**Background**

A specialist maker of farm machinery sells through country dealers. Its customers need a folding eight-rotor drone that sprays crops and spreads granules. They carry it between fields on a trailer. Dealers repair it with hand tools and stock the spare pieces.

**Goals**
- Carry 50 kg in a 50 litre tank, filled while the machine stands on its landing gear.
- Hover with a full tank for 0.12 h (about 7 minutes), drawing no more than 16.8 kW.
- Spread granules as delivered. Also carry the pumping for 8 L/min of spray; spray lines and nozzles are a separate kit.
- Fold by hand, without tools, to 1.8 m by 1.8 m by 1.0 m high, standing on its own gear.
- Change batteries without tools or loose screws.
- Let a dealer exchange a damaged arm without rewiring the machine.

**Constraints**
- Batteries are the 51.8 V, 28 Ah packs that dealers already charge: 172 x 286 x 80 mm, 9 kg each.
- Span in flight, over the blade tips: 4.0 m at most.
- Mass with batteries and an empty tank: 75 kg at most.
- Hard landings of 3 g straight down with a full tank, and landings on slopes up to 10 degrees.
- An arm that slips from the hand while being folded must not damage the machine.
- Outdoor use in rain, dust, fertiliser and crop chemicals.
- 120 machines a year.
- Making cost: 8,000 euros at most, without batteries. Processes and suppliers are open.

## Design

**What each rotor must lift**

I budget 47.9 kg for the machine and 18 kg for two packs. With 50 kg in the tank it takes off at 115.9 kg, so each rotor hovers at 115.9 × 9.81 / 8 = 142 N. For gusts and control I design every arm for 265 N, 1.87 times that. A 3 g landing puts 115.9 × 9.81 × 3 / 4 = 853 N on each of four legs, if they share it evenly.

Two packs hold 2 × 28 × 51.8 = 2.9 kWh. Hovering at 16.8 kW for 0.12 h takes 2.0 kWh, or 70 %. One pack can't do it.

**Arms that fold down**

The hinges sit 710 mm from the centre, and the rotors 620 or 460 mm further out. Swung sideways in their own plane, the long arms would foul their neighbours: the next hinge is 543 mm away, but the arm reaches 672 mm to the motor's edge. Folded up, they would pass the 1.0 m height limit. So they fold down, 100 to 102 degrees. With the arms' plane 755 mm above the ground, the lowest motor edge hangs about 30 mm clear.

A rigid propeller would then strike the ground, as its centre hangs about 80 mm up on a long arm, or its neighbour if turned level. Each blade therefore pivots on its own bolt and lies back along the arm under a rubber band.

The rotors sweep 844 mm. The four arms over the skids are the short ones, which cuts the span across the flight line to 3.0 m. Their rotors clear each other by 51 mm, so they can't be much shorter.

**A hinge that thrust closes**

The fold pin lies 31 mm below the tube's axis, so thrust presses the joint faces together above it. Full thrust gives 265 × 0.628 = 166 N m about the pin. Taken at the middle of the face, that is 166 / 0.031 = 5.4 kN on the pin. The latch above only carries the arm on the ground: about 2.7 kg at 0.6 m gives 16 N m, or 265 N at the link, and three times that in a 3 g landing. A cam lever on the link's end goes past centre against a lug on the outer half, and an eccentric link pin sets the preload.

A dropped arm is the harsher case. I estimate 270 N m at the stop, still to be tested. The stop bears 16 to 26 mm from the pin. Taken at the middle, 270 / 0.021 puts about 13 kN on the pin. The tongue stands on a foot as wide as the fork to take the blow. The hinge halves are milled 7075-T6 aluminium, the pin is hardened stainless steel and the bushes are bronze.

**Tubes, clamps and hub**

Carbon tube would save about 2.7 kg over the sixteen arm tubes. The mass limit doesn't need it and the cost aim speaks against it, so tubes and plates are 7075-T6 aluminium. The arm is 40 × 2 mm tube. At the hub clamp it carries 265 × 1.093 = 290 N m, which is 134 MPa on a section modulus of 2,160 mm³.

Each clamp has two slit rings 86 mm apart between two 4 mm plates. The plates take the moment at the clamp's middle as push and pull, 265 × 1.145 / 0.056 = 5.4 kN an arm. Closed seats are 0.2 mm over the tube, since drawn tube runs up to 0.1 mm over size before anodising.

**Motors and blades**

At 3,300 rpm, a motor drawing 2.1 kW at 87 % efficiency gives 5.3 N m, against 5.5 rated. Its 10 N m peak at 4,600 rpm is 4.8 kW. The least power that 265 N needs on this disc is 3.7 kW, 77 % of that. The hover needs at least 1.45 kW of the 1.83 kW at the shaft, or 79 %. Both ask a lot of a propeller, so a test stand must settle them. Good ones of this size reach about 70 %. The hover then takes 1.45 / 0.70 = 2.07 kW at the shaft, or 6.0 N m at 3,300 rpm, which is past the motor's rating. To keep to 16.8 kW, the hover needs about 844 × 79 / 70 = 950 mm at this mass. Stronger motors and longer arms add to it, so the propellers must grow to 1,000 mm, which leaves 3.4 kg for them; all eight rotors, the short arms' included, then sit 1.37 m out to keep their tips about 50 mm apart.

A blade of about 0.104 kg, with its centre 0.18 m out, pulls with 4.3 kN at 4,600 rpm. The bolt's shoulder sits in both the hub and a strap above, which keeps this pull off the thread. With eight blades of each hand a machine, 960 a year, an injection mould is worth buying. The root is deep but cored from below, because a solid one would sink. The blade rises 2 degrees from its eye, so that its own pull works against the bending from lift.

**Two packs, one tank, little height**

Side by side, the packs are 344 mm wide, but the leg sockets leave 306 mm. Turned a quarter, they leave only 10 mm at each socket for holder and foam. Stacked under the hub, they would lift the antenna from 901 to at least 981 mm before any shelf or padding. So one pack lies under the hub and the other stands in a box at the tail. This moves the full machine's centre about 20 mm aft, which the rotors trim out. The two rearmost lift about 4 N more, so their motors need over 6 N m with the present propellers, against 5.5 rated.

Sprung plungers and a lift-out door free the first pack; plungers and a hinged cover free the second. Nothing needs a tool. The holders are bent 5052 sheet, which needs no special tooling.

The tank is rotomoulded polyethylene, since at 120 a year a blow mould is hard to justify. It rests on two cross rails. The hub covers its top, so the filler leans out at 45 degrees.

**Spreading and spraying**

The spreader screws onto the tank's throat. A 90 degree turn of the servo crank swings the gate 33 degrees, enough to shut ports 24 degrees wide. The disc motor's 0.8 N m at 1,000 rpm is 84 W, within its 100 W. The disc is stainless steel, as granules would scour the anodising off aluminium vanes; that costs 0.3 kg. Whether the servo's 1.2 N m peak shears caked fertiliser must be tried. Housing and agitator are sintered nylon, which needs no mould for their ducts and pockets. Two 5 L/min pumps and a flow meter stay on the frame, their open ports plugged until the spray kit is fitted.

**Leads through a moving joint**

Two power leads and a signal lead run inside each arm and cross the hinge in a braided sleeve. The 55 mm that folding takes up lies as a wave in the tubes when the arm is raised. Each arm plugs into a distribution board between the hub plates. Pulling both pack plugs is the only isolation; the motors stop from the remote. Someone filling the tank stands among live rotors, so a key switch on the pump plate, below the filler, blocks the throttle signals. Its key comes out only in that position, and whoever fills the tank keeps it. The flight controller is set to heed the switch only while the motors are stopped, so neither a turned key nor a broken lead can stop them in flight. Both are to be tried with the blades off.

**Building and repairing it**

The two gear sides are joined by side rails and the tank frame. The box, tank, spreader and pumps follow, then the hub goes onto the legs. Finished arms slide into their clamps and plug in through a hatch, before the lid, electronics, packs and canopy.

To change an arm, the dealer takes off canopy and lid, unplugs the leads and undoes five bolts. On one arm the antenna mast must be moved across too. Changing the tank means lifting the hub off, which I accept for a rarer repair.

**Check against the brief**

- 50 kg, 50 L: the payload is in the hover and landing loads. The tank's sections add up to about 50 L, brimful; to be tested by filling. Filling on its gear: met, as the filler's mouth is 0.67 m up and faces out from under the hub's edge.
- Hover 0.12 h at 16.8 kW: missed. The packs hold enough, but the power limit leaves the propellers too little room for losses; larger ones must be worked out with their motors and arms, and tested.
- Granules: to be tested.
- 8 L/min: 10 L/min in free flow; to be tested at nozzle pressure.
- Folded size: met, about 1.60 × 1.55 × 0.90 m, by hand. The larger propellers need the hinges 40 mm further out, which makes it 1.67 × 1.62 m.
- Battery change and pack size: met, no tool and no loose screw.
- Arm exchange: met, by unplugging.
- Span: met, 3.50 m, or 2 × 1.37 + 1.00 = 3.74 m with 1,000 mm propellers.
- Mass: 65.9 kg by budget, or 69.3 kg if the stronger motors and longer arms use up their 3.4 kg; to be weighed.
- 3 g landing: with the centre 20 mm aft, the rear legs take about 950 N each and reach about 180 MPa, even if the skids slide freely. The strip behind the pack box reaches about 310 MPa and may bow 11 mm; to be tested.
- 10 degree slope: it stands safely, since even with the centre of mass as high as the arms, the 690 mm track tips only past 24 degrees. Touching down on one skid first is to be tested.
- Dropped arm: missed. A simple sum puts the hinge pin past yield, so it must be thicker, with a larger fork and tongue around it, and a drop test with the stronger, heavier motors must settle the size.
- Weather and chemicals: missed at the hinges. Anodised aluminium, stainless steel and plastics suit them, but the hinges are unsealed, and their seals must be worked out with the thicker pin; to be tested once they have them. Nor is the hub shown to keep mist out: it is open below the canopy's rim, and the power board and its sockets are bare. They need a coating and sealed plugs, which aren't in the model yet.
- 120 a year: the processes suit it, with an injection mould only for the blades.
- Cost: not costed, so the 8,000 euros aren't shown to hold; all pieces, with the larger propellers and their motors, must be priced and added up before release. Aluminium instead of carbon, sawn tube, cut sheet and the rotomoulded tank serve it.

The weak spots are the blade root's fatigue life in wet glass-filled nylon, the hinge pin under a dropped arm, the motors' torque in hover, which is past their rating, and the springy strip behind the pack box. A broken root throws a blade, so wet blades of the larger size must pass a fatigue run up to their full speed that sets their replacement life, with a thicker root if they need it. The model that follows doesn't have the larger propellers with their motors and arms, nor the thicker hinge pin with its fork, tongue and seals, nor the power board's coating and sealed plugs. These, the blade root's fatigue run and the costing hold up its release.

design.py (build123d, millimetres) builds the pieces and their assembly, and ends with product, the parts list, where each made piece names the folder of its shop programs. Its other words: bodies: what moves as one, the first standing still; joins: how the copies of a body hold; joints: a tree, each at 0 in the pose drawn; stops: copies that meet at the end of a range; loops: pins that close a linkage; cables: drawn only; order: each copy with the way it comes from, and how far; show: about six seconds of the product at work; along: threaded on before the wire is fixed; carries: the load of its use; yearly: how many are made in a year; spec: the ratings, loads, sizes and flows of such a product; drives: what moves each axis; tools: tool points with their payload; balances: it walks, flies, swims or balances. Part 1 of 4:

FILE: design.py
"""Eight-rotor folding spraying and spreading drone, 50 litres, as it stands folded for transport. It flies toward -x."""
import math
from functools import cache

from build123d import *


# ---- Layout
ARMS, ARM_Z, HINGE_R = 8, 755, 710
LONG_REACH, SHORT_REACH = 620, 460          # joint face to rotor axis
SHORT_ARMS = (1, 2, 5, 6)                   # the four over the skids
FOLD, FOLD_STOP = (100, 102, 102, 100, 100, 101, 102, 100), 102     # how far each arm hangs down
MAST_ARM, RED_RING_ARM = 7, 5
CLEAR = {3: 3.4, 4: 4.5, 5: 5.5, 6: 6.6}    # clearance holes
CORE = {3: 2.5, 4: 3.3, 5: 4.2, 6: 5.0}     # tap drills
PITCH = {3: 0.5, 4: 0.7, 5: 0.8, 6: 1.0}

TUBE_D, TUBE_WALL, TUBE_ROOT_R = 40, 2, 128
TUBE_PLAY = 0.2     # closed seats take drawn tube to EN 754-7, which is up to 0.1 over size, and its anodising
TUBE_SEAT = TUBE_D + TUBE_PLAY
PLATE_T, PLATE_GAP, PLATE_FLAT, PLATE_ARM_FLAT = 4, 52, 241.5, 244
PLATE_UNDER = ARM_Z - PLATE_GAP / 2 - PLATE_T
CLAMP_RS, CLAMP_W, CLAMP_T, CLAMP_WEB, CLAMP_BOLT_Y, CLAMP_SLIT_L = (142, 228), 66, 18, 5, 26.5, 34
CLAMP_TAP_TOP, CLAMP_TAP_FOOT, CLAMP_CORNER_R = 11.5, 9.5, 6.2
POST_R, POST_W, POST_TAP = 235.5, 12, 10
HATCH_FLAT, HATCH_R, LID_FLAT, LID_T, LID_SCREW_R = 99, 10, 115, 2, 115     # the board passes through the hatch
ACCESS_W, LEAD_HOLE_D, DROP_R = 36, 24, 185
PACK_HOLES = ((0, 200), (150, 0))           # pack leads up through the bottom plate
FRONT_DROP, METER_DROP, PUMP_DROP = 180, 45, 135    # where the other leads go down
LID_HOLES = ((0, 75), (0, -75), (80, 0))
BOARD_FLAT, BOARD_T, BOARD_LIFT, BOARD_SCREW_R = 95, 3.2, 7, 87
BOARD_SOCKET_R, BOARD_THROTTLE_R, BOARD_INLET_R, BOARD_INLET_Y = 54, 84, 80, 12
XT90_PITCH, XT90_H = 10.9, 21
VOLTS, HOVER_AMPS = 51.8, 325
CANOPY_FLAT, CANOPY_ARM_FLAT, CANOPY_SKIRT, CANOPY_RIM, CANOPY_RIM_R, CANOPY_CROWN = 248, 252, 35, 35, 250, 78
CANOPY_T, CANOPY_DRAFT, CANOPY_EDGE_R, NOTCH_D = 2.2, 3, 5, 46
NOTCH_HOLES = ((0, NOTCH_D), (-21, 52))     # a keyhole, open at the rim, whose waist passes over the collar
CANOPY_SCREW_ANGLES = (0, 90, 180)
COLLAR_D, COLLAR_T, COLLAR_NECK, COLLAR_BORE = 57, 6, 8, 39
STRETCH = 0.025     # soft sleeves and plugs are made this much under or over what they grip

# ---- Fold joint: x along the arm from the joint face, z up from the tube's axis
SLEEVE_D, SLEEVE_FLAT, SLEEVE_BORE_D, SLEEVE_FLOOR = 46, 22.5, 34, 8
INNER_SLEEVE, OUTER_SLEEVE, INNER_BOLT_X, OUTER_BOLT_X, SPOT_D, SPOT_T = 60, 66, -43, 28, 8, 1
EAR_Y, EAR_Z, EAR_L, EAR_SCREW_Y, EAR_SCREW_XS, RIB_Y, BLEND_R = 31, 6, 16, 26.8, (4.5, 11.5), 23.5, 6.2
SLIT_W, SLIT_L = 1.5, 22
LOOM_Y = 8.3        # the leads pass beside the cross bolts
PIVOT_X, PIVOT_Z, PIVOT_D = -8, -31, 8
FORK_W, FORK_GAP, FORK_R, FORK_BACK, FORK_CORNER = 34, 18.2, 8, 22, 2.6
TONGUE_W, TONGUE_R = 16, 7.5
TONGUE_BACK, TONGUE_FOOT_Z, TONGUE_KNEE_Z = 17, -26, -36      # the tongue stands on a foot as wide as the fork, which bears an arm that drops onto its stop
HEEL_L, HEEL_R, STOP_X0, STOP_X1 = 34, 4, -24, -34     # the folded stop: a heel on the tongue lands on a pad behind the fork
BUSH_D, BUSH_L, BUSH_FLANGE_D, BUSH_FLANGE_T, BUSH_TIGHT, BUSH_BORE = 10, 7.5, 13, 1, 0.04, 8.03     # the bore closes to 8 as it is pressed in
PIN_PLAY, PIN_HEAD_D, PIN_HEAD_T, PIN_THREAD_L, PIN_FLATS = 0.04, 13, 3, 11, 10
LUG_W, LUG_L, LUG_TOP, LUG_R = 18, 14, 35, 4
LATCH_X, LATCH_Z, LATCH_PIN_D, LATCH_SLOT = -5, 29.5, 4, 5.4
ECCENTRIC, ECCENTRIC_D, JOURNAL_D, FAR_JOURNAL_D = 0.4, 5, 6, 4.1     # turning the link pin sets the latch's preload
SETTER_HEAD_D, SETTER_HEAD_T, SETTER_FLATS, SETTER_L = 8, 4, 6, 24.5
LINK_L, LINK_W, LINK_T, LINK_LEAN = 17, 10, 5, 4
CATCH_T, CATCH_TOP = 6, 32.5
LEVER_L, LEVER_W, CAM_R, CAM_THROW, CAM_PAST = 38, 16, 5.2, 0.84, 0.3     # the cam goes 20 degrees past centre as it locks
LEVER_SLOT_X = LINK_W / 2 + 0.05

# ---- Power unit: x along the arm from the rotor axis, z up from the tube's axis
TUBE_PAST = 22
MOUNT_L, MOUNT_D, DECK_Z, DECK_T, DECK_W, MOUNT_NECK_W = 92, 47, 25, 4, 64, 30
FIN_W, FIN_Z, FIN_SCREW_Z, FIN_SCREW_XS = 13.5, -36, -30, (-36, -12, 12)
DECK_SCREWS = [(x, y) for x in (-36, 36) for y in (-27.5, 27.5)]
MOUNT_LEAD_X, MOUNT_LEAD_D = 32, 16
CASE_X0, CASE_X1, CASE_H, CASE_WALL, CASE_ROOF, CASE_R, CASE_BOSS_R, POCKET_R = -70, 52, 27, 2, 4, 6.2, 4.5, 4.2
PHASE_X, PHASE_D = -34, 13
MOTOR_Z = DECK_Z + CASE_H
MOTOR_D, MOTOR_H, MOTOR_FOOT_PCD, MOTOR_TOP_PCD, MOTOR_PILOT_D = 104, 46, 44, 31, 8
HUB_Z = MOTOR_Z + MOTOR_H
HUB_D, HUB_T, HUB_END_D, HUB_POST_W, HUB_POST_L, HUB_POST_H, HUB_SUNK_D, HUB_SUNK = 42, 13, 20, 12, 28, 14, 8, 5
BLADE_Y, BLADE_BOLT_D, BLADE_BOLT_SUNK, BLADE_BOLT_THREAD, BLADE_TOE, BLADE_SWING = 35, 8, 3, 11, 1.2, 210
STRAP_T, STRAP_W, STRAP_END_D, STRAP_BORE = 3, 14, 22, 8.1
EYE_D, EYE_T, BOSS_D, BOSS_T, EYE_BORE, BLADE_WASHER_T = 32, 11, 16, 11.6, 8.25, 1.6
BLADE_Z = HUB_Z + HUB_T + BLADE_WASHER_T + BOSS_T / 2
BLADE_CONE = 2      # the blade rises from its eye, so that its own pull balances the thrust's moment at the root
EDGE_CROWN = 0.03   # the edges bulge by this share of their thickness, for draft
CHORD_STATIONS = (0, 0.03, 0.12, 0.3, 0.55, 0.8, 1)
# along the blade, leading edge, trailing edge, thickness, pitch angle, camber, thickness of the edges
BLADE_ROWS = [(5, 14.5, -14.5, 10.5, 0, 0, 9), (18, 15.5, -15.5, 10.5, 0, 0, 8.5), (32, 17, -19, 10.5, 8, 0.3, 6.5), (55, 21, -28, 10.5, 16, 1, 2.5), (80, 26, -41, 9, 19, 1.8, 0.9),
              (105, 29, -46, 6.5, 18, 2.2, 0.6), (145, 30, -45, 4.4, 15, 2.2, 0.6), (200, 29, -39, 4, 12.5, 2, 0.6), (260, 27, -32, 3.4, 10.5, 1.7, 0.6),
              (320, 24, -24, 2.8, 9, 1.2, 0.6), (360, 20, -16, 2.3, 8, 0.8, 0.6), (387, 15, -9, 1.9, 7, 0.5, 0.6)]
# The root is cored from below, by a ring of holes in the eye and grooves that run on from the outer four, as a solid one would sink
EYE_HOLES, EYE_HOLE_D, EYE_HOLE_PCD, EYE_HOLE_CHAMFER = 10, 3.8, 20.5, 0.7
GROOVES, GROOVE_START_W, ROOT_RIB, ROOT_SKIN, ROOT_FILLET, ROOT_DRAFT, ROOT_CORE_L = 4, 3, 3.8, 3, 1.2, 1, 14
CORE_LEAN = ROOT_CORE_L * math.tan(math.radians(ROOT_DRAFT))
# at the second and later rows of the blade: where the grooved field begins and ends across it, and the skin over it
GROOVE_ROWS = [(13.5, -13.5, ROOT_SKIN), (15, -16.5, ROOT_SKIN), (19, -22, ROOT_SKIN), (23.5, -27, ROOT_SKIN), (25.5, -28, 4), (25.5, -28, 5.5)]
BAND_X, BAND_W, BAND_T = -268, 6, 1.5

# ---- Landing gear: z up the leg from the skid's axis, y inboard
SKID_Y, SKID_Z, SKID_L, LEG_X, LEAN = 345, 17, 760, 173, 16
RAIL_D, LEG_D, GEAR_WALL = 20, 25, 1.5
RAIL_SEAT, LEG_SEAT = RAIL_D + TUBE_PLAY, LEG_D + TUBE_PLAY
FOAM_D, FOAM_L, CAP_L = 34, 165, 30
FITTING_D, TEE_BELOW, TEE_ABOVE, TEE_BOLT_Z = 31, 13, 45, 30
LEG_START, LEG_END = 13, 715
RAIL_S, RAIL_OFF, RAIL_X0, RAIL_X1 = 303, 25, -295, 237
CROSS_BELOW, CROSS_ABOVE, CROSS_BLOCK, CROSS_BOLT_Z = 18, 28, 13, 21
RING_S, RING_D, RING_FLATS, RING_H = 570, 34, 32, 18
SOCKET_D, SOCKET_DEPTH, SOCKET_HEAD_Z, SOCKET_BOLT_Z, SOCKET_SCREW, SOCKET_TAP = 40, 36, 4, -18, 9, 11
LEG_BOLT_ZS = (0, TEE_BOLT_Z, RAIL_S + CROSS_BOLT_Z, LEG_END + SOCKET_BOLT_Z)
SIN, COS = math.sin(math.radians(LEAN)), math.cos(math.radians(LEAN))
SOCKET_TOP = (PLATE_UNDER - SKID_Z) / COS - LEG_END
SOCKET_Y = SKID_Y - (LEG_END + SOCKET_TOP) * SIN
RAIL_Y, RAIL_Z = SKID_Y - RAIL_S * SIN - RAIL_OFF * COS, SKID_Z + RAIL_S * COS - RAIL_OFF * SIN
SIDE_X, SIDE_L, SADDLE_T = 147, 520, 3
SIDE_Z = RAIL_Z + RAIL_D + SADDLE_T
TAB_Y, TAB_T, TAB_R, TAB_LUG, TAB_SLIT, TAB_H, TAB_SCREW_Z, WELL_FLANGE, WELL_D = 130, 12, 13, 4, 3.2, 32, 24, 3, 10
STRIP_T, STRIP_H, STRIP_Y = 3, 18, 279
STRIP_X, STRIP_Z, RING_Y = LEG_X - RING_FLATS / 2 - STRIP_T, SKID_Z + RING_S * COS, SKID_Y - RING_S * SIN
CORNER_T, CORNER_LEG, CORNER_H, CORNER_HOLES = 1.5, 42, 14, (16, 34)

# ---- Tank: 50 litres
TANK_WALL, TANK_R, TANK_VALLEY_R = 4, 12, 5
TANK_X, TANK_Y, TANK_FLOOR = SIDE_X - TAB_R - WELL_FLANGE, 260, RAIL_Z + RAIL_D / 2
SHOULDER_X, SHOULDER_Y, STEP_Z, SHOULDER_Z, SHOULDER_TOP = 149, 275, 488, 525, 576
CROWN_X, CROWN_Y, CROWN_FRONT, CROWN_SIDE, CROWN_Z, ROOF_IN, TANK_TOP = 146, 270, 78, 205, 603, 42, 631
FUNNEL_X, FUNNEL_Y, FUNNEL_FOOT, FUNNEL_Z, FUNNEL_R = 114, 215, 90, 194, 20
THROAT_D, THROAT_Z, THROAT_SCREW_Z, THROAT_SCREWS, THROAT_PLAY = 156, 150, 159, 4, 0.8
FILLER_D, FILLER_Y, FILLER_L, FILLER_LEAN = 84, 214, 52, 45     # leans out from under the canopy

# ---- Packs and their holders
PACK_W, PACK_L, PACK_T = 172, 286, 80
GRIP_L, GRIP_W, GRIP_DEPTH, GRIP_Y, HANDLE_W, HANDLE_T = 110, 42, 12, 90, 18, 2
BAY_W, BAY_H, BAY_Y0, BAY_Y1, BAY_T, BAY_R, BAY_FLANGE = 196, 92, -190, 122, 2, 20, 114
BAY_SCREWS = [(x, y) for x in (-107, 107) for y in (-160, -30, 100)]
DOOR_TAB, DOOR_SCREW, DOOR_SCREW_Z, DOOR_NOTCH_W, DOOR_NOTCH_H = 24, 15, -40, 48, 26
BOX_X0, BOX_D, BOX_W, BOX_Z0, BOX_H, BOX_T, BOX_BOLT_Y, BOX_SPACER = 169, 117, 184, 290, 340, 1.5, 60, 12
SHELF_H, SHELF_RIVETS, SHELF_SLOT, SHELF_SLOT_X = 16, (22, 80), (50, 26), 30
COVER_LAP, COVER_PLAY, COVER_SCREW, COVER_SCREW_ZS = 22, 0.5, 13, (60, 280)
LEAF_L, LEAF_W, LEAF_T, LEAF_PIN_D, KNUCKLES, KNUCKLE_PLAY, KNUCKLE_ROOM = 300, 20, 1.5, 3, 15, 0.2, 0.5     # the cover's piano hinge
PLUNGER_D, PLUNGER_REACH, PLUNGER_STROKE, PLUNGER_HOLE, PLUNGER_SHANK, PLUNGER_TIGHT = 5, 7, 6, 8, 1.4, 0.1
PLUNGER_BODY_D, PLUNGER_BODY_L, KNOB_D, KNOB_L = 11, 14, 18, 8
LEAD_WAY_W, LEAD_WAY_R = 28, 3      # the pack's leads slide out through the roof with it
PAD_L, PAD_W, SIDE_PAD, THIN_PAD, THICK_PAD = 150, 60, 5, 12, 25
CLINCH_HOLE, TRIM_T, TRIM_LIP = 5.4, 1.5, 1.5
PLUG_W, PLUG_T, PLUG_L = 40, 18, 44

# ---- Spreader: on the centre line, heights from the floor
DRUM_D, DRUM_TOP, DRUM_SEAM, DRUM_FOOT, DRUM_WALL, DRUM_FLOOR, DRUM_FLOOR_T = 164, 167, 138, 110, 3.5, 126, 4
PORT_RS, PORT_ANGLE, PORT_ANGLES = (30, 64), 24, (0, 60, 120, 240, 300)
GEARMOTOR_D, GEARMOTOR_L, GEARMOTOR_PCD, SHAFT_D, SHAFT_FLAT = 37, 86, 31, 6, 2.5
GATE_D, GATE_T, GATE_BOSS_D, GATE_PLAY, GATE_SLACK, KEEPER_D, KEEPER_T = 140, 1.5, 40, 0.25, 0.4, 52, 2
THROAT_LUG_RS, THROAT_LUG_W, INSERT_D, INSERT_L = (64, 72), 11, 5, 8     # lugs inside the throat take its screws
THROAT_SLEEVE_D, THROAT_SLEEVE_HOLE, THROAT_HOLE = 6, 6.4, 7     # each screw clamps a sleeve to its insert, and the spreader hangs on the sleeves
AGITATOR_H, AGITATOR_SEAT, AGITATOR_PLAY = 22, 16, 0.25
DRIVE_PIN_D, DRIVE_PIN_L, DRIVE_PIN_Z = 2, 16, 7     # a cross pin in the shaft drives the agitator by a slot in its underside
SERVO_R, CRANK_R, CRANK_SWING, CRANK_PIN_D = 56, 18, 45, 4
SERVO_X0, SERVO_X1, SERVO_W, SERVO_LUG, SERVO_SEAT, SERVO_TOP = -63.5, -33.5, 15, 3.5, 131, 160
GATE_SWING = math.degrees(math.atan2(CRANK_R * math.sin(math.radians(CRANK_SWING)), SERVO_R - CRANK_R * math.cos(math.radians(CRANK_SWING))))
DUCT_Y, DUCT_Z, DUCT_D = -11, 137, 10
DISC_D, DISC_Z, DISC_T, VANES, VANE_T, VANE_H, VANE_R0, DISC_HUB_D, DISC_HUB_H, DISC_SCREW_Z = 160, 91, 2, 6, 3, 12, 22, 18, 24, 14
POD_TOP = DRUM_FLOOR + DRUM_FLOOR_T + GEARMOTOR_L

# ---- Mast, radar bracket and pump plate
MAST_R, MAST_CLAMP_D, MAST_CLAMP_T, MAST_SEAT, MAST_FIN_Z, MAST_SCREW_Z, MAST_SLIT = 340, 51, 10, 34, -40, -33, 3.2
MAST_D, MAST_L, MAST_FOOT_D, MAST_FOOT_L, MAST_TOP_D, MAST_TOP_T, MAST_STUD = 6, 98, 10, 30, 16, 3, 10
MAST_BORE, MAST_SUNK = 6.1, 18
ANTENNA_D, ANTENNA_H = 60, 14
BRACKET_Y, BRACKET_T, BRACKET_FLANGE, BRACKET_X0, BRACKET_X1 = -100, 3, 24, -215, -165
BRACKET_WEB = [(-215, -14), (-258, -98), (-222, -138), (-165, -70)]     # x and depth under the hub
BRACKET_SCREWS = [(-196, -86), (-174, -86)]
RADAR_AT, CAMERA_AT, SENSOR_SCREW = (-222, -92), (-196, -36), 18
PUMP_XS, PUMP_Z, PUMP_HOLES = (-104, -40), 490, [(x, z) for x in (-25, 25) for z in (-18, 18)]
METER_AT, ALTIMETER_AT, PUMP_PLATE_X, PUMP_PLATE_Z, PUMP_PLATE_T = (52, 520), (105, 470), 135, 455, 4     # the meter stands off the pumps by a hose's bend
KEY_AT = (11, 505)      # between the pumps and the meter, below the filler
HOSE_D, PORT_D, PORT_L, PORT_X = 12, 17, 16, 10      # push-in ports

UP = (Align.CENTER, Align.CENTER, Align.MIN)


def polar(r, angle):
    return r * math.cos(math.radians(angle)), r * math.sin(math.radians(angle))


def arm_angle(k):
    return (k + 0.5) * 360 / ARMS


def facing(at, out):
    """The place of a screw, nut or washer at a point, its head toward out."""
    return Location(Plane(at, z_dir=out))


def drill(at, along, d, depth, mode=Mode.SUBTRACT):
    """A round hole, or with Mode.ADD a round boss, from a point along a direction."""
    with Locations(Plane(at, z_dir=along)):
        Cylinder(d / 2, depth, align=UP, mode=mode)


def blind_thread(at, along, size, depth):
    drill(at, along, size, depth)
    drill(at, along, CORE[size], depth + 3 * PITCH[size])


def pinch_holes(at, along, size, reach):
    drill(at, along, size, reach)
    drill(at, -Vector(along), CLEAR[size], reach)


def block(x0, x1, y0, y1, z0, z1, mode=Mode.ADD):
    with Locations((min(x0, x1), min(y0, y1), min(z0, z1))):
        Box(abs(x1 - x0), abs(y1 - y0), abs(z1 - z0), align=Align.MIN, mode=mode)


def panel(x0, x1, y0, y1, mode=Mode.ADD):
    with Locations(((x0 + x1) / 2, (y0 + y1) / 2)):
        Rectangle(abs(x1 - x0), abs(y1 - y0), mode=mode)


def on_circle(vertices, r, centre=(0, 0)):
    return [v for v in vertices if abs(math.hypot(v.X - centre[0], v.Y - centre[1]) - r) < 1e-3]


def turned(profile):
    """A solid of revolution about z from (radius, height) corners."""
    with BuildPart() as part:
        with BuildSketch(Plane.XZ):
            with BuildLine():
                Polyline(*profile, close=True)
            make_face()
        revolve(axis=Axis.Z)
    return part.part


def folded(path, t, radii):
    """The section of a bent sheet: corners of its middle line, thickness and inside radius at each bend."""
    with BuildSketch() as section:
        with BuildLine() as line:
            Polyline(*path)
            for corner, r in zip(path[1:-1], radii):
                fillet(line.vertices().sort_by_distance((*corner, 0))[0], r + t / 2)
        trace(line_width=t)
    return section.sketch


def sixteen_sides(flat, arm_flat):
    """The hub's outline: a short side at each arm and a long one between them."""
    with BuildSketch() as outline:
        RegularPolygon(flat, ARMS, major_radius=False, rotation=arm_angle(0))
        RegularPolygon(arm_flat, ARMS, major_radius=False, mode=Mode.INTERSECT)
    return outline.sketch


# ================================================================ Hub
def turn_point(point, angle):
    (c, s), (x, y) = polar(1, angle), point
    return x * c - y * s, x * s + y * c


ROOT_BOLTS = [turn_point((r, y), arm_angle(k)) for k in range(ARMS) for r in CLAMP_RS for y in (-CLAMP_BOLT_Y, CLAMP_BOLT_Y)]
ROOT_CROSS = [polar(CLAMP_RS[0], arm_angle(k)) for k in range(ARMS)]
POSTS = [polar(POST_R, 90 * k) for k in range(4)]
SOCKETS = [(sx * LEG_X, sy * SOCKET_Y) for sx in (-1, 1) for sy in (-1, 1)]
SOCKET_SCREWS = [(x + dx, y + dy) for x, y in SOCKETS for dx in (-SOCKET_SCREW, SOCKET_SCREW) for dy in (-SOCKET_SCREW, SOCKET_SCREW)]
BOARD_SCREWS = [polar(BOARD_SCREW_R, 45 + 90 * k) for k in range(4)]
LID_SCREWS = [polar(LID_SCREW_R, arm_angle(k)) for k in range(ARMS)]
TOP_HOLES = [polar(DROP_R, angle) for angle in (FRONT_DROP, METER_DROP)]
BOTTOM_HOLES = [*PACK_HOLES, *TOP_HOLES, polar(DROP_R, PUMP_DROP)]


def plate_outline(lead_holes):
    with BuildSketch() as plate:
        add(sixteen_sides(PLATE_FLAT, PLATE_ARM_FLAT))
        for places, d in ((ROOT_BOLTS, CLEAR[6]), (POSTS, CLEAR[4]), (lead_holes, LEAD_HOLE_D)):
            with Locations(*places):
                Circle(d / 2, mode=Mode.SUBTRACT)
    return plate.sketch


def rounded_octagon(flat):
    with BuildSketch() as outline:
        RegularPolygon(flat, ARMS, major_radius=False, rotation=arm_angle(0))
        fillet(outline.vertices(), HATCH_R)
    return outline.sketch


def make_top_plate():
    """The notches let a key down to the leg sockets' screws."""
    with BuildPart() as plate:
        with BuildSketch():
            add(plate_outline(TOP_HOLES))
            add(rounded_octagon(HATCH_FLAT), mode=Mode.SUBTRACT)
            for x, y in SOCKETS:
                SlotCenterPoint((2 * x, 2 * y), (x, y), ACCESS_W, mode=Mode.SUBTRACT)
        extrude(amount=PLATE_T)
        for places, d in ((ROOT_CROSS, CLEAR[5]), (LID_SCREWS, 4)):
            with Locations(*places):
                Hole(d / 2)
    return plate.part


def make_bottom_plate():
    with BuildPart() as plate:
        extrude(plate_outline(BOTTOM_HOLES), PLATE_T)
        for places, d in ((SOCKET_SCREWS, CLEAR[5]), (BOARD_SCREWS, 3), (BAY_SCREWS + BRACKET_SCREWS, 4)):
            with Locations(*places):
                Hole(d / 2)
    return plate.part


def make_hub_lid():
    """Carries the avionics, and comes off for the board, its plugs and its fuses"""
    with BuildPart() as lid:
        extrude(rounded_octagon(LID_FLAT), LID_T)
        for places, d in ((LID_SCREWS, CLEAR[4]), (LID_HOLES, LEAD_HOLE_D)):
            with Locations(*places):
                Hole(d / 2)
    return lid.part


CLAMP_X = (CLAMP_RS[1] - CLAMP_RS[0]) / 2
CLAMP_L = 2 * CLAMP_X + CLAMP_T
CLAMP_BOLTS = [(x, y) for x in (-CLAMP_X, CLAMP_X) for y in (-CLAMP_BOLT_Y, CLAMP_BOLT_Y)]


def make_root_clamp():
    """Two slit rings round the tube, which runs along x. The webs between them turn the arm's moment into push and pull in the plates."""
    with BuildPart() as clamp:
        Box(CLAMP_L, CLAMP_W, PLATE_GAP)
        with BuildSketch():
            RectangleRounded(CLAMP_L - 2 * CLAMP_T, CLAMP_W - 2 * CLAMP_WEB, CLAMP_CORNER_R)
        extrude(amount=PLATE_GAP, both=True, mode=Mode.SUBTRACT)
        drill((-CLAMP_L, 0, 0), (1, 0, 0), TUBE_SEAT, 2 * CLAMP_L)
        for s in (-1, 1):
            block(s * CLAMP_L, s * (CLAMP_L / 2 - CLAMP_SLIT_L), -CLAMP_W, CLAMP_W, -SLIT_W / 2, SLIT_W / 2, Mode.SUBTRACT)
        for x, y in CLAMP_BOLTS:
            drill((x, y, 0), (0, 0, 1), CLEAR[6], PLATE_GAP)
            blind_thread((x, y, 0), (0, 0, -1), 6, CLAMP_TAP_TOP)
            blind_thread((x, y, -PLATE_GAP / 2), (0, 0, 1), 6, CLAMP_TAP_FOOT)
        pinch_holes((-CLAMP_X, 0, 0), (0, 0, -1), 5, PLATE_GAP)
    return clamp.part


SKIRT_OUT = (polar(1, CANOPY_DRAFT)[0], 0, polar(1, CANOPY_DRAFT)[1])
SKIRT_AT = Vector(CANOPY_FLAT - CANOPY_SKIRT * math.tan(math.radians(CANOPY_DRAFT)), 0, 0)
POST_SCREW_AT = SKIRT_AT - Vector(POST_R, 0, 0) - Vector(SKIRT_OUT) * 3


def make_hub_post():
    with BuildPart() as post:
        Box(POST_W, POST_W, PLATE_GAP)
        for s in (-1, 1):
            blind_thread((0, 0, s * PLATE_GAP / 2), (0, 0, -s), 4, POST_TAP)
        drill(POST_SCREW_AT, -Vector(SKIRT_OUT), 4, 2 * POST_W)
    return post.part


def canopy_form(inset, below=0):
    """The canopy as a solid, smaller by inset: a drafted skirt under a spherical crown."""
    rise, lean = CANOPY_CROWN - CANOPY_RIM, math.tan(math.radians(CANOPY_DRAFT))
    sphere = (CANOPY_RIM_R ** 2 + rise ** 2) / (2 * rise)
    with BuildPart() as form:
        for z in (-CANOPY_SKIRT - below, CANOPY_CROWN + 5):
            less = inset + (z + CANOPY_SKIRT) * lean
            with BuildSketch(Plane.XY.offset(z)):
                add(sixteen_sides(CANOPY_FLAT - less, CANOPY_ARM_FLAT - less))
        loft(ruled=True)
        with BuildSketch(Plane.XZ):
            r, edge = sphere - inset, CANOPY_RIM_R + 20
            brim = (edge, CANOPY_CROWN - sphere + math.sqrt(r * r - edge * edge))
            with BuildLine():
                RadiusArc((0, CANOPY_CROWN - inset), brim, r)
                Polyline(brim, (edge, -2 * CANOPY_SKIRT - below), (0, -2 * CANOPY_SKIRT - below), (0, CANOPY_CROWN - inset))
            make_face()
        revolve(axis=Axis.Z, mode=Mode.INTERSECT)
        fillet([e for e in form.edges() if e.center().Z > 0 and e.bounding_box().min.Z > 0 and e.distance_to((0, 0, CANOPY_CROWN)) > 200], CANOPY_EDGE_R - inset)
    return form.part


def make_canopy():
    with BuildPart() as canopy:
        add(canopy_form(0))
        add(canopy_form(CANOPY_T, 1), mode=Mode.SUBTRACT)
        for k in range(ARMS):
            with BuildSketch(Plane.YZ.rotated((0, 0, arm_angle(k))).offset(CANOPY_ARM_FLAT - 12)):
                for z, d in NOTCH_HOLES:
                    with Locations((0, z)):
                        Circle(d / 2)
            extrude(amount=20, mode=Mode.SUBTRACT)
        for angle in CANOPY_SCREW_ANGLES:
            drill((SKIRT_AT + Vector(SKIRT_OUT)).rotate(Axis.Z, angle), -Vector(SKIRT_OUT).rotate(Axis.Z, angle), CLEAR[4], 3 * CANOPY_T)
    return canopy.part


def make_root_collar():
    with BuildPart() as collar:
        with BuildSketch(Plane.XZ) as section:
            panel(COLLAR_BORE / 2, COLLAR_D / 2, 0, COLLAR_T)
            panel(COLLAR_BORE / 2, NOTCH_D / 2, -COLLAR_NECK, 0)
            fillet(section.vertices().group_by(Axis.Y)[-1].sort_by(Axis.X)[-1], COLLAR_T - 2)
        revolve(axis=Axis.Z)
    return collar.part


def make_power_board():
    with BuildPart() as board:
        with BuildSketch():
            RegularPolygon(BOARD_FLAT, ARMS, major_radius=False, rotation=arm_angle(0))
            with Locations(*BOARD_SCREWS):
                Circle(1.6, mode=Mode.SUBTRACT)
        extrude(amount=BOARD_T)
    return board.part


# ================================================================ Tubes: each lies along z from 0, with cross holes (height, angle of the hole about z, diameter)
def sawn_tube(d, wall, length, holes):
    with BuildPart() as tube:
        with BuildSketch():
            Circle(d / 2)
            Circle(d / 2 - wall, mode=Mode.SUBTRACT)
        extrude(amount=length)
        for z, angle, size in holes:
            drill((*polar(d, angle), z), (*polar(-1, angle), 0), size, 2 * d)
    return tube.part


def outer_tube(reach):
    return TUBE_D, TUBE_WALL, reach + TUBE_PAST - SLEEVE_FLOOR, [(OUTER_BOLT_X - SLEEVE_FLOOR, 0, CLEAR[4])]


TUBES = {
    "inner": (TUBE_D, TUBE_WALL, HINGE_R - SLEEVE_FLOOR - TUBE_ROOT_R, [(CLAMP_RS[0] - TUBE_ROOT_R, 0, CLEAR[5]), (HINGE_R + INNER_BOLT_X - TUBE_ROOT_R, 0, CLEAR[4])]),
    "long": outer_tube(LONG_REACH),
    "short": outer_tube(SHORT_REACH),
    "leg": (LEG_D, GEAR_WALL, LEG_END - LEG_START, [*[(s - LEG_START, 90, CLEAR[4]) for s in LEG_BOLT_ZS[1:]], (RING_S - LEG_START, 0, CLEAR[4])]),
    "skid": (RAIL_D, GEAR_WALL, SKID_L, [(SKID_L / 2 + s * LEG_X, 90, CLEAR[4]) for s in (-1, 1)]),
    "rail": (RAIL_D, GEAR_WALL, RAIL_X1 - RAIL_X0, [(s * x - RAIL_X0, angle, CLEAR[4]) for x, angle in ((LEG_X, 0), (SIDE_X, LEAN)) for s in (-1, 1)]),
    "side": (RAIL_D, GEAR_WALL, SIDE_L, [*[(SIDE_L / 2 + s * RAIL_Y, 90, CLEAR[4]) for s in (-1, 1)], *[(SIDE_L / 2 + s * BOX_BOLT_Y, 0, CLEAR[5]) for s in (-1, 1)]]),
    "mast": (MAST_D, 1, MAST_L - MAST_FOOT_L + MAST_SUNK, []),
    "foam": (FOAM_D, (FOAM_D - RAIL_D * (1 - STRETCH)) / 2, FOAM_L, []),
}


def make_inner_tube():
    return sawn_tube(*TUBES["inner"])


def make_long_outer_tube():
    return sawn_tube(*TUBES["long"])


def make_short_outer_tube():
    return sawn_tube(*TUBES["short"])


def make_leg():
    return sawn_tube(*TUBES["leg"])


def make_skid():
    return sawn_tube(*TUBES["skid"])


def make_cross_rail():
    return sawn_tube(*TUBES["rail"])


def make_side_rail():
    return sawn_tube(*TUBES["side"])


def make_skid_foam():
    return sawn_tube(*TUBES["foam"])


# ================================================================ Fold joint
def sleeve_section(*lugs):
    """The sleeve seen along the arm, with its ear ribs and any lugs (width, height) blended in."""
    with BuildSketch() as section:
        Circle(SLEEVE_D / 2)
        Rectangle(2 * EAR_Y, 2 * EAR_Z)
        for width, z in lugs:
            panel(-width / 2, width / 2, 0, z)
        fillet([v for v in on_circle(section.vertices(), SLEEVE_D / 2) if abs(v.Y) > 1], BLEND_R)
        for s in (-1, 1):
            if not any(s * z > 0 for _, z in lugs):
                panel(-SLEEVE_D / 2, SLEEVE_D / 2, s * SLEEVE_FLAT, s * SLEEVE_D, Mode.SUBTRACT)
    return section.sketch


def sleeve_features(way, length, bolt_x):
    """What both halves share, toward way along x: the tube's seat, the slit, the pinch ears and the cross bolt."""
    end, ear = way * length, way * (length - EAR_L)
    for s in (-1, 1):
        with BuildSketch() as waist:
            panel(ear, -way * FORK_BACK, s * RIB_Y, s * (EAR_Y + 10))
            fillet(waist.vertices().sort_by_distance((ear, s * RIB_Y, 0))[0], BLEND_R)
        extrude(waist.sketch, SLEEVE_D, both=True, mode=Mode.SUBTRACT)
        block(0, end, s * RIB_Y, s * EAR_Y, EAR_Z, SLEEVE_D, Mode.SUBTRACT)
        for x in EAR_SCREW_XS:
            drill((end - way * x, s * EAR_SCREW_Y, 0), (0, 0, 1), CLEAR[3], EAR_Z)
            drill((end - way * x, s * EAR_SCREW_Y, 0), (0, 0, -1), 3, 2 * EAR_Z)
    drill((end, 0, 0), (-way, 0, 0), TUBE_SEAT, length - SLEEVE_FLOOR)
    drill((0, 0, 0), (way, 0, 0), SLEEVE_BORE_D, length)
    block(end, end - way * SLIT_L, -EAR_Y, EAR_Y, -SLIT_W / 2, SLIT_W / 2, Mode.SUBTRACT)
    drill((bolt_x, 0, SLEEVE_D), (0, 0, -1), CLEAR[4], 2 * SLEEVE_D)
    drill((bolt_x, 0, SLEEVE_FLAT), (0, 0, -1), SPOT_D, SPOT_T)


LATCH_BACK, SETTER_Z = LATCH_X - LINK_W / 2 - ECCENTRIC, LATCH_Z - ECCENTRIC


def make_inner_hinge():
    fork_foot = PIVOT_Z - FORK_R
    with BuildPart() as hinge:
        extrude(Plane.YZ * sleeve_section(), -INNER_SLEEVE)
        extrude(Plane.YZ * sleeve_section((FORK_W, PIVOT_Z + TONGUE_R)), STOP_X1)
        extrude(Plane.YZ * sleeve_section((FORK_W, fork_foot)), -FORK_BACK)
        extrude(Plane.YZ * sleeve_section((FORK_W, fork_foot), (LUG_W, LUG_TOP)), -LUG_L)
        fillet(hinge.edges().filter_by(Axis.Y).group_by(Axis.Z)[-1], LUG_R)
        fillet(hinge.edges().filter_by(Axis.Y).group_by(Axis.Z)[0].sort_by(Axis.X)[-1], FORK_R)
        fillet(hinge.edges().filter_by(Axis.Y).group_by(Axis.Z)[0].sort_by(Axis.X)[0], LUG_R)
        with BuildSketch(Plane.YZ) as gap:
            panel(-FORK_GAP / 2, FORK_GAP / 2, fork_foot - 5, -SLEEVE_FLAT)
            fillet(gap.vertices().group_by(Axis.Y)[-1], FORK_CORNER)
        extrude(amount=STOP_X0, mode=Mode.SUBTRACT)
        with BuildSketch(Plane.YZ):
            SlotCenterPoint((0, LUG_TOP), (0, LATCH_Z - LINK_W / 2), LATCH_SLOT)
        extrude(amount=LATCH_BACK, mode=Mode.SUBTRACT)
        drill((PIVOT_X, -FORK_W, PIVOT_Z), (0, 1, 0), PIVOT_D, 2 * FORK_W)
        drill((LATCH_X, 0, SETTER_Z), (0, -1, 0), FAR_JOURNAL_D, LUG_W)
        drill((LATCH_X, 0, SETTER_Z), (0, 1, 0), JOURNAL_D, LUG_W)
        sleeve_features(-1, INNER_SLEEVE, INNER_BOLT_X)
    return hinge.part


def tongue_side():
    """The tongue seen along the pin. Its inboard edge runs on as the heel, which lies level when the arm is at its stop."""
    top, lean = PIVOT_Z + TONGUE_R, FOLD_STOP - 90
    nose = (PIVOT_X - TONGUE_R * math.tan(math.radians(FOLD_STOP / 2)), top)
    x, z = turn_point((-TONGUE_R, -HEEL_L), lean)
    heel, back = (PIVOT_X + x, PIVOT_Z + z), (TONGUE_BACK, TONGUE_KNEE_Z)
    with BuildSketch() as side:
        Polygon(nose, heel, back, (TONGUE_BACK, top), align=None)
        for corner, r in ((nose, TONGUE_R), (heel, HEEL_R), (back, TONGUE_R)):
            fillet(side.vertices().sort_by_distance((*corner, 0))[0], r)
    return side.sketch


def tongue_foot():
    """The sleeve seen along the arm, with the tongue's foot and its blends into the tongue."""
    with BuildSketch() as section:
        add(sleeve_section((FORK_W, TONGUE_FOOT_Z)))
        panel(-TONGUE_W / 2, TONGUE_W / 2, 0, TONGUE_FOOT_Z - BLEND_R - 0.5)
        fillet(section.vertices().group_by(Axis.Y)[1].sort_by(Axis.X)[1:-1], BLEND_R)
    return section.sketch


def make_outer_hinge():
    with BuildPart() as hinge:
        extrude(Plane.YZ * sleeve_section(), OUTER_SLEEVE)
        extrude(Plane.YZ * tongue_foot(), TONGUE_BACK)
        extrude(Plane.YZ * sleeve_section((LUG_W, CATCH_TOP)), CATCH_T)
        extrude(Plane.XZ * tongue_side(), TONGUE_W / 2, both=True)
        block(0, CATCH_T, -LATCH_SLOT / 2, LATCH_SLOT / 2, LATCH_Z - LINK_W / 2, CATCH_TOP, Mode.SUBTRACT)
        drill((PIVOT_X, -TONGUE_W, PIVOT_Z), (0, 1, 0), BUSH_D, 2 * TONGUE_W)
        sleeve_features(1, OUTER_SLEEVE, OUTER_BOLT_X)
    return hinge.part


PIN_L = FORK_W - 0.3
PIN_PROFILE = [(0, PIN_HEAD_T), (PIN_HEAD_D / 2 - 0.5, PIN_HEAD_T), (PIN_HEAD_D / 2, PIN_HEAD_T - 0.5), (PIN_HEAD_D / 2, 0), ((PIVOT_D - PIN_PLAY) / 2, 0),
               ((PIVOT_D - PIN_PLAY) / 2, 0.5 - PIN_L), ((PIVOT_D - PIN_PLAY) / 2 - 0.5, -PIN_L), (2.3, -PIN_L), (2.3, -PIN_L - 2), (3, -PIN_L - 2),
               (3, 0.7 - PIN_L - PIN_THREAD_L), (2.3, -PIN_L - PIN_THREAD_L), (0, -PIN_L - PIN_THREAD_L)]
BUSH_PROFILE = [(BUSH_BORE / 2, BUSH_FLANGE_T), (BUSH_FLANGE_D / 2, BUSH_FLANGE_T), (BUSH_FLANGE_D / 2, 0), ((BUSH_D + BUSH_TIGHT) / 2, 0),
                ((BUSH_D + BUSH_TIGHT) / 2, 0.4 - BUSH_L), ((BUSH_D + BUSH_TIGHT) / 2 - 0.4, -BUSH_L), (BUSH_BORE / 2, -BUSH_L)]


def make_hinge_pin():
    with BuildPart() as pin:
        add(turned(PIN_PROFILE))
        for s in (-1, 1):
            block(-PIN_HEAD_D, PIN_HEAD_D, s * PIN_FLATS / 2, s * PIN_HEAD_D, 0.8, PIN_HEAD_T, Mode.SUBTRACT)
    return pin.part


def make_hinge_bush():
    return turned(BUSH_PROFILE)


LINK_EYES = ((0, ECCENTRIC_D), (LINK_L, LATCH_PIN_D + 0.1))
CHEEK = (LUG_W - LATCH_SLOT) / 2
SETTER_STEP, SETTER_NECK, SETTER_PLAY = CHEEK + LATCH_SLOT - 0.1, LUG_W - 1, 0.04


def make_link_pin():
    """Two journals with an eccentric between them for the link; its lock nut clamps it as set."""
    large, small = [(d - SETTER_PLAY) / 2 for d in (JOURNAL_D, FAR_JOURNAL_D)]
    with BuildPart() as pin:
        add(turned([(0, SETTER_HEAD_T), (SETTER_HEAD_D / 2 - 0.4, SETTER_HEAD_T), (SETTER_HEAD_D / 2, SETTER_HEAD_T - 0.4), (SETTER_HEAD_D / 2, 0), (large, 0), (large, -CHEEK), (small, -CHEEK),
                    (small, 1.5 - SETTER_NECK), (1.5, 1.5 - SETTER_NECK), (1.5, -SETTER_NECK), (2, -SETTER_NECK), (2, 0.5 - SETTER_L), (1.5, -SETTER_L), (0, -SETTER_L)]))
        drill((0, ECCENTRIC, -CHEEK), (0, 0, -1), ECCENTRIC_D - 2 * SETTER_PLAY, SETTER_STEP - CHEEK, Mode.ADD)
        for s in (-1, 1):
            block(-SETTER_HEAD_D, SETTER_HEAD_D, s * SETTER_FLATS / 2, s * SETTER_HEAD_D, 1, SETTER_HEAD_T, Mode.SUBTRACT)
    return pin.part


def make_latch_link():
    with BuildPart() as link:
        with BuildSketch():
            SlotCenterPoint((0, LINK_L / 2), (0, 0), LINK_W)
            for y, d in LINK_EYES:
                with Locations((0, y)):
                    Circle(d / 2, mode=Mode.SUBTRACT)
        extrude(amount=LINK_T / 2, both=True)
    return link.part


def make_latch_lever():
    """Lies along x from its pin, which is along z; y is up when it is locked. The toe rests on the sleeve."""
    toe = SLEEVE_FLAT - LATCH_Z
    with BuildPart() as lever:
        with BuildSketch() as side:
            with Locations((-CAM_THROW, CAM_PAST)):
                Circle(CAM_R)
            Polygon((0, -2.5), (LEVER_L - 15, -2.5), (LEVER_L - 5, toe), (LEVER_L - 2, toe), (LEVER_L, 5.5), (LEVER_L - 8, 5.5), (LEVER_L - 20, 3), (0, 4.5), align=None)
            fillet([v for v in side.vertices() if 1 < v.X < LEVER_L - 10], 3.2)
            fillet([v for v in side.vertices() if v.X > LEVER_L - 10], 1.5)
            Circle(LATCH_PIN_D / 2, mode=Mode.SUBTRACT)
        extrude(amount=LEVER_W / 2, both=True)
        block(-2 * CAM_R, LEVER_SLOT_X, -2 * CAM_R, 2 * CAM_R, -LATCH_SLOT / 2, LATCH_SLOT / 2, Mode.SUBTRACT)
    return lever.part


# ================================================================ Power unit
def mount_section():
    with BuildSketch() as section:
        Circle(MOUNT_D / 2)
        panel(-MOUNT_NECK_W / 2, MOUNT_NECK_W / 2, 0, DECK_Z)
        panel(-DECK_W / 2, DECK_W / 2, DECK_Z - DECK_T, DECK_Z)
        panel(-FIN_W / 2, FIN_W / 2, FIN_Z, 0)
        fillet([v for v in section.vertices() if abs(v.Y) > 1], 1)
        Circle(TUBE_D / 2, mode=Mode.SUBTRACT)
        panel(-SLIT_W / 2, SLIT_W / 2, FIN_Z, 0, Mode.SUBTRACT)
    return section.sketch


def make_motor_mount():
    with BuildPart() as mount:
        extrude(Plane.YZ * mount_section(), MOUNT_L / 2, both=True)
        for x in FIN_SCREW_XS:
            drill((x, 0, FIN_SCREW_Z), (0, -1, 0), CLEAR[4], FIN_W)
            drill((x, 0, FIN_SCREW_Z), (0, 1, 0), 4, FIN_W)
        for x, y in DECK_SCREWS:
            drill((x, y, DECK_Z), (0, 0, -1), CLEAR[4], DECK_T)
        drill((MOUNT_LEAD_X, 0, DECK_Z), (0, 0, -1), MOUNT_LEAD_D, DECK_Z)
    return mount.part


MOTOR_SCREWS = [polar(MOTOR_FOOT_PCD / 2, 45 + 90 * k) for k in range(4)]
HUB_SCREWS = [polar(MOTOR_TOP_PCD / 2, 45 + 90 * k) for k in range(4)]
CASE_TAP = 9


def make_controller_housing():
    """Open side down on the mount's deck, at z = 0; the motor stands on its roof."""
    with BuildPart() as case:
        with BuildSketch() as plan:
            panel(CASE_X0, CASE_X1, -DECK_W / 2, DECK_W / 2)
            fillet(plan.vertices(), CASE_R)
        extrude(amount=CASE_H)
        with BuildSketch() as pocket:
            inside = DECK_W / 2 - CASE_WALL
            panel(CASE_X0 + CASE_WALL, MOUNT_L / 2 - CASE_WALL, -inside, inside)
            for x, y in DECK_SCREWS:
                with Locations((x, y)):
                    Circle(CASE_BOSS_R, mode=Mode.SUBTRACT)
                if x > 0:
                    panel(x, CASE_X1, y - math.copysign(CASE_BOSS_R, y), 2 * y, Mode.SUBTRACT)
            fillet([v for v in pocket.vertices() if abs(abs(v.Y) - inside) < 1e-3 or v.X > MOUNT_L / 2 - CASE_WALL - 1e-3], POCKET_R)
        extrude(amount=CASE_H - CASE_ROOF, mode=Mode.SUBTRACT)
        for x, y in DECK_SCREWS:
            blind_thread((x, y, 0), (0, 0, 1), 4, CASE_TAP)
        with Locations(*MOTOR_SCREWS):
            Hole(CLEAR[4] / 2)
        with Locations((PHASE_X, 0)):
            Hole(PHASE_D / 2)
    return case.part

def make_propeller_hub():
    """Each blade bolt's shoulder sits in a bored seat here and in the strap, so that its thread bears none of the blade's pull."""
    with BuildPart() as hub:
        with BuildSketch() as plan:
            Circle(HUB_D / 2)
            SlotCenterToCenter(2 * BLADE_Y, HUB_END_D, rotation=90)
            fillet([v for v in on_circle(plan.vertices(), HUB_D / 2) if abs(v.Y) > 1], 8)
        extrude(amount=HUB_T)
        with BuildSketch():
            SlotOverall(HUB_POST_L, HUB_POST_W, rotation=90)
        extrude(amount=HUB_T + HUB_POST_H)
        for places, d in (([(0, 0)], MOTOR_PILOT_D), (HUB_SCREWS, CLEAR[4]), ([(0, -BLADE_Y), (0, BLADE_Y)], 6)):
            with Locations(*places):
                Hole(d / 2)
        for x, y in HUB_SCREWS:
            drill((x, y, HUB_T), (0, 0, -1), HUB_SUNK_D, HUB_SUNK)
        for s in (-1, 1):
            drill((0, s * BLADE_Y, HUB_T), (0, 0, -1), BLADE_BOLT_D, BLADE_BOLT_SUNK)
    return hub.part


def make_propeller_strap():
    with BuildPart() as strap:
        with BuildSketch() as plan:
            Rectangle(STRAP_W, 2 * BLADE_Y)
            with Locations((0, -BLADE_Y), (0, BLADE_Y)):
                Circle(STRAP_END_D / 2)
            fillet([v for v in plan.vertices() if abs(abs(v.X) - STRAP_W / 2) < 1e-3], 8)
            with Locations((0, -BLADE_Y), (0, BLADE_Y)):
                Circle(STRAP_BORE / 2, mode=Mode.SUBTRACT)
        extrude(amount=STRAP_T)
    return strap.part


def aerofoil(row, hand, side, stations=CHORD_STATIONS):
    """Points (y, z) of a blade section's upper (side 1) or lower (-1) skin, from the leading edge back."""
    x, lead, trail, thick, pitch, camber, edge = row
    points, rise = [], max(x - EYE_D / 2, 0) * math.tan(math.radians(BLADE_CONE))
    for c in stations:
        y = lead + (trail - lead) * c
        half = edge / 2 + (thick - edge) / 2 * 2.6 * math.sqrt(c) * (1 - c)
        points.append((hand * y, rise + y * math.tan(math.radians(pitch)) + 4 * camber * c * (1 - c) + side * half))
    return points


def blade_form(hand):
    """The blade as a solid, along x from its bolt. hand 1 turns anticlockwise seen from above."""
    with BuildPart() as part:
        for row in BLADE_ROWS:
            upper, lower, crown = aerofoil(row, hand, 1), aerofoil(row, hand, -1), -hand * EDGE_CROWN * row[-1]
            with BuildSketch(Plane.YZ.offset(row[0])):
                with BuildLine():
                    add([Edge.make_spline(skin, parameters=CHORD_STATIONS) for skin in (upper, lower)])
                    SagittaArc(upper[-1], lower[-1], crown)
                    SagittaArc(lower[0], upper[0], crown)
                make_face()
        loft()
        half = [(EYE_BORE / 2, BOSS_T / 2), (BOSS_D / 2 - 0.2, BOSS_T / 2), (BOSS_D / 2, EYE_T / 2), (EYE_D / 2 - 0.1, EYE_T / 2)]
        add(turned([*half, (EYE_D / 2, 0), *[(r, -z) for r, z in half[::-1]]]))
    return part.part


def core_section(*floor):
    """A drafted hollow that opens downward, from the two corners of its floor."""
    (y0, z0), (y1, z1) = sorted(floor)
    with BuildSketch() as section:
        Polygon((y0 - CORE_LEAN, z0 - ROOT_CORE_L), (y1 + CORE_LEAN, z1 - ROOT_CORE_L), (y1, z1), (y0, z0), align=None)
        fillet(section.vertices().sort_by(Axis.Y)[2:], ROOT_FILLET)
    return section.sketch


def blade_cores(hand):
    """The hollows under the root. The ribs between them run along the blade at its full depth."""
    floor, r = EYE_T / 2 - ROOT_SKIN, EYE_HOLE_D / 2
    holes = [polar(EYE_HOLE_PCD / 2, hand * ((GROOVES - 1) / 2 - k) * 360 / EYE_HOLES) for k in range(EYE_HOLES)]
    pin = turned([(0, floor - ROOT_CORE_L), (r + CORE_LEAN, floor - ROOT_CORE_L), (r, floor - EYE_HOLE_CHAMFER), (r - EYE_HOLE_CHAMFER, floor), (0, floor)])
    with BuildPart() as cores:
        with Locations(*holes):
            add(pin)
        for k, (x, y) in enumerate(holes[:GROOVES]):
            sections = [Plane.YZ.offset(x) * core_section(*[(y + s * GROOVE_START_W / 2, floor - 0.4) for s in (-1, 1)])]
            for row, (front, back, skin) in zip(BLADE_ROWS[1:], GROOVE_ROWS):
                pitch = (front - back) / GROOVES
                walls = [(row[1] - front + across) / (row[1] - row[2]) for across in (k * pitch + ROOT_RIB / 2, (k + 1) * pitch - ROOT_RIB / 2)]
                sections.append(Plane.YZ.offset(row[0]) * core_section(*[(u, z - skin) for u, z in aerofoil(row, hand, 1, walls)]))
            loft(sections, ruled=True)
    return cores.part


def blade(hand):
    with BuildPart() as part:
        add(blade_form(hand))
        add(blade_cores(hand), mode=Mode.SUBTRACT)
    return part.part


def make_blade_ccw():
    return blade(1)


def make_blade_cw():
    return blade(-1)


# ================================================================ Landing gear and tank frame
TEE_PROFILE = [(0, -TEE_BELOW), (FITTING_D / 2 - 2, -TEE_BELOW), (FITTING_D / 2, 2 - TEE_BELOW), (FITTING_D / 2, TEE_ABOVE - 1), (FITTING_D / 2 - 1, TEE_ABOVE),
               (LEG_SEAT / 2 + 0.5, TEE_ABOVE), (LEG_SEAT / 2, TEE_ABOVE - 0.5), (LEG_SEAT / 2, LEG_START), (0, LEG_START)]
SOCKET_BLANK_TOP = 30
SOCKET_PROFILE = [(0, SOCKET_BLANK_TOP), (SOCKET_D / 2, SOCKET_BLANK_TOP), (SOCKET_D / 2, SOCKET_HEAD_Z), (FITTING_D / 2, SOCKET_HEAD_Z - (SOCKET_D - FITTING_D) / 2),
                  (FITTING_D / 2, 1 - SOCKET_DEPTH), (FITTING_D / 2 - 1, -SOCKET_DEPTH), (LEG_SEAT / 2 + 0.5, -SOCKET_DEPTH), (LEG_SEAT / 2, 0.5 - SOCKET_DEPTH), (LEG_SEAT / 2, 0), (0, 0)]
SOCKET_FACE = Plane((0, 0, SOCKET_TOP), x_dir=(1, 0, 0), z_dir=(0, -SIN, COS))
SOCKET_HOLES = [(x, y) for x in (-SOCKET_SCREW, SOCKET_SCREW) for y in (-SOCKET_SCREW, SOCKET_SCREW)]


def make_skid_tee():
    with BuildPart() as tee:
        add(turned(TEE_PROFILE))
        drill((-FITTING_D, 0, 0), (1, 0, 0), RAIL_SEAT, 2 * FITTING_D)
        for z in (0, TEE_BOLT_Z):
            drill((0, -FITTING_D, z), (0, 1, 0), CLEAR[4], 2 * FITTING_D)
    return tee.part


def make_leg_socket():
    with BuildPart() as socket:
        add(turned(SOCKET_PROFILE))
        split(bisect_by=SOCKET_FACE, keep=Keep.BOTTOM)
        for hole in SOCKET_HOLES:
            blind_thread(SOCKET_FACE.from_local_coords(hole), -SOCKET_FACE.z_dir, 5, SOCKET_TAP)
        drill((0, -FITTING_D, SOCKET_BOLT_Z), (0, 1, 0), CLEAR[4], 2 * FITTING_D)
    return socket.part


def make_rail_clamp():
    with BuildPart() as clamp:
        with BuildSketch(Plane.XY.offset(-CROSS_BELOW)) as plan:
            Circle(FITTING_D / 2)
            panel(-FITTING_D / 2, FITTING_D / 2, 0, RAIL_OFF + CROSS_BLOCK)
            fillet(plan.vertices().group_by(Axis.Y)[-1], 3)
        extrude(amount=CROSS_BELOW + CROSS_BLOCK)
        Cylinder(FITTING_D / 2, CROSS_ABOVE, align=UP)
        Hole(LEG_SEAT / 2)
        drill((-FITTING_D, RAIL_OFF, 0), (1, 0, 0), RAIL_SEAT, 2 * FITTING_D)
        drill((0, -FITTING_D, CROSS_BOLT_Z), (0, 1, 0), CLEAR[4], 2 * FITTING_D)
        with Locations((0, RAIL_OFF)):
            Hole(CLEAR[4] / 2)
    return clamp.part


def make_frame_ring():
    with BuildPart() as ring:
        with BuildSketch():
            Circle(RING_D / 2)
            Rectangle(RING_FLATS, 2 * RING_D, mode=Mode.INTERSECT)
            Circle(LEG_SEAT / 2, mode=Mode.SUBTRACT)
        extrude(amount=RING_H / 2, both=True)
        drill((-RING_D, 0, 0), (1, 0, 0), CLEAR[4], 2 * RING_D)
    return ring.part


def make_tank_tab():
    """A slit ring on the side rail, which runs along z; the tank lies toward -x, and its screw draws the slit shut."""
    width = 2 * TAB_LUG + TAB_SLIT
    with BuildPart() as tab:
        with BuildSketch() as plan:
            Circle(TAB_R)
            panel(-TAB_R, width - TAB_R, 0, TAB_H)
            fillet([v for v in on_circle(plan.vertices(), TAB_R) if v.Y > 1], 3.2)
            Circle(RAIL_D / 2, mode=Mode.SUBTRACT)
            panel(TAB_LUG - TAB_R, TAB_LUG + TAB_SLIT - TAB_R, 0, TAB_H, Mode.SUBTRACT)
        extrude(amount=TAB_T / 2, both=True)
        drill((0, TAB_SCREW_Z, 0), (-1, 0, 0), CLEAR[5], TAB_R)
    return tab.part


CORNER_X, CORNER_Y = STRIP_X + STRIP_T, STRIP_Y + STRIP_T       # the frame's outer corner
BRACE_HOLES = [(s * (CORNER_X - h), 0) for s in (-1, 1) for h in CORNER_HOLES]
STRIP_HOLES = [(s * (CORNER_Y - h), 0) for s in (-1, 1) for h in CORNER_HOLES]
PUMP_PLATE_HOLES = [*[(x + dx, PUMP_Z + dz - STRIP_Z) for x in PUMP_XS for dx, dz in PUMP_HOLES],
                    *[(x + s * SENSOR_SCREW, z - STRIP_Z) for x, z in (METER_AT, ALTIMETER_AT) for s in (-1, 1)],
                    *[(KEY_AT[0], KEY_AT[1] + s * SENSOR_SCREW - STRIP_Z) for s in (-1, 1)]]


def make_side_strip():
    with BuildPart() as strip:
        Box(2 * STRIP_Y, STRIP_H, STRIP_T, align=UP)
        for places, d in ((STRIP_HOLES, 3), ([(-RING_Y, 0), (RING_Y, 0)], CLEAR[4]), ([(-BOX_BOLT_Y, 0), (BOX_BOLT_Y, 0)], CLEAR[5])):
            with Locations(*places):
                Hole(d / 2)
    return strip.part


def make_tank_brace():
    with BuildPart() as brace:
        Box(2 * STRIP_X - 1, STRIP_H, STRIP_T, align=UP)
        with Locations(*BRACE_HOLES):
            Hole(1.5)
    return brace.part


def make_pump_plate():
    """The far brace, deepened to carry the pumps"""
    with BuildPart() as plate:
        with BuildSketch() as plan:
            Rectangle(2 * STRIP_X - 1, STRIP_H)
            panel(-PUMP_PLATE_X, PUMP_PLATE_X, PUMP_PLATE_Z - STRIP_Z, 0)
            fillet([v for v in plan.vertices() if abs(abs(v.X) - PUMP_PLATE_X) < 1e-3], 8)
        extrude(amount=PUMP_PLATE_T)
        for places, d in ((BRACE_HOLES, 3), (PUMP_PLATE_HOLES, 4)):
            with Locations(*places):
                Hole(d / 2)
    return plate.part


CORNER_BEND = ([(-CORNER_LEG, CORNER_T / 2), (CORNER_T / 2, CORNER_T / 2), (CORNER_T / 2, -CORNER_LEG)], CORNER_T, [CORNER_T])


def make_frame_corner():
    with BuildPart() as corner:
        extrude(folded(*CORNER_BEND), CORNER_H / 2, both=True)
        for h in CORNER_HOLES:
            drill((-h, 0, 0), (0, 1, 0), CLEAR[3], CORNER_T)
            drill((0, -h, 0), (1, 0, 0), CLEAR[3], CORNER_T)
    return corner.part


# ================================================================ Tank
def oblong(x, y, z):
    return [(-x, -y, z), (x, -y, z), (x, y, z), (-x, y, z)]


def octagon(less, z):
    x, y, a = CROWN_X - less, CROWN_Y - less, CROWN_FRONT - less * math.tan(math.radians(22))
    slope = (CROWN_Y - CROWN_SIDE) / (CROWN_X - CROWN_FRONT)
    b = y - (x - a) * slope
    return [(-a, -y, z), (a, -y, z), (x, -b, z), (x, b, z), (a, y, z), (-a, y, z), (-x, b, z), (-x, -b, z)]


def faceted(rings, radius, inset):
    """A convex solid through level rings of corners, smaller by inset, its edges rounded."""
    with BuildPart() as solid:
        sides = [[a[i - 1], a[i], b[i], b[i - 1]] for a, b in zip(rings, rings[1:]) for i in range(len(a))]
        add(Solid(Shell([Face(Wire.make_polygon(corners)) for corners in [rings[0][::-1], *sides, rings[-1]]])).fix())
        if inset:
            offset(amount=-inset, kind=Kind.INTERSECTION)
        fillet(solid.edges(), radius - inset)
    return solid.part
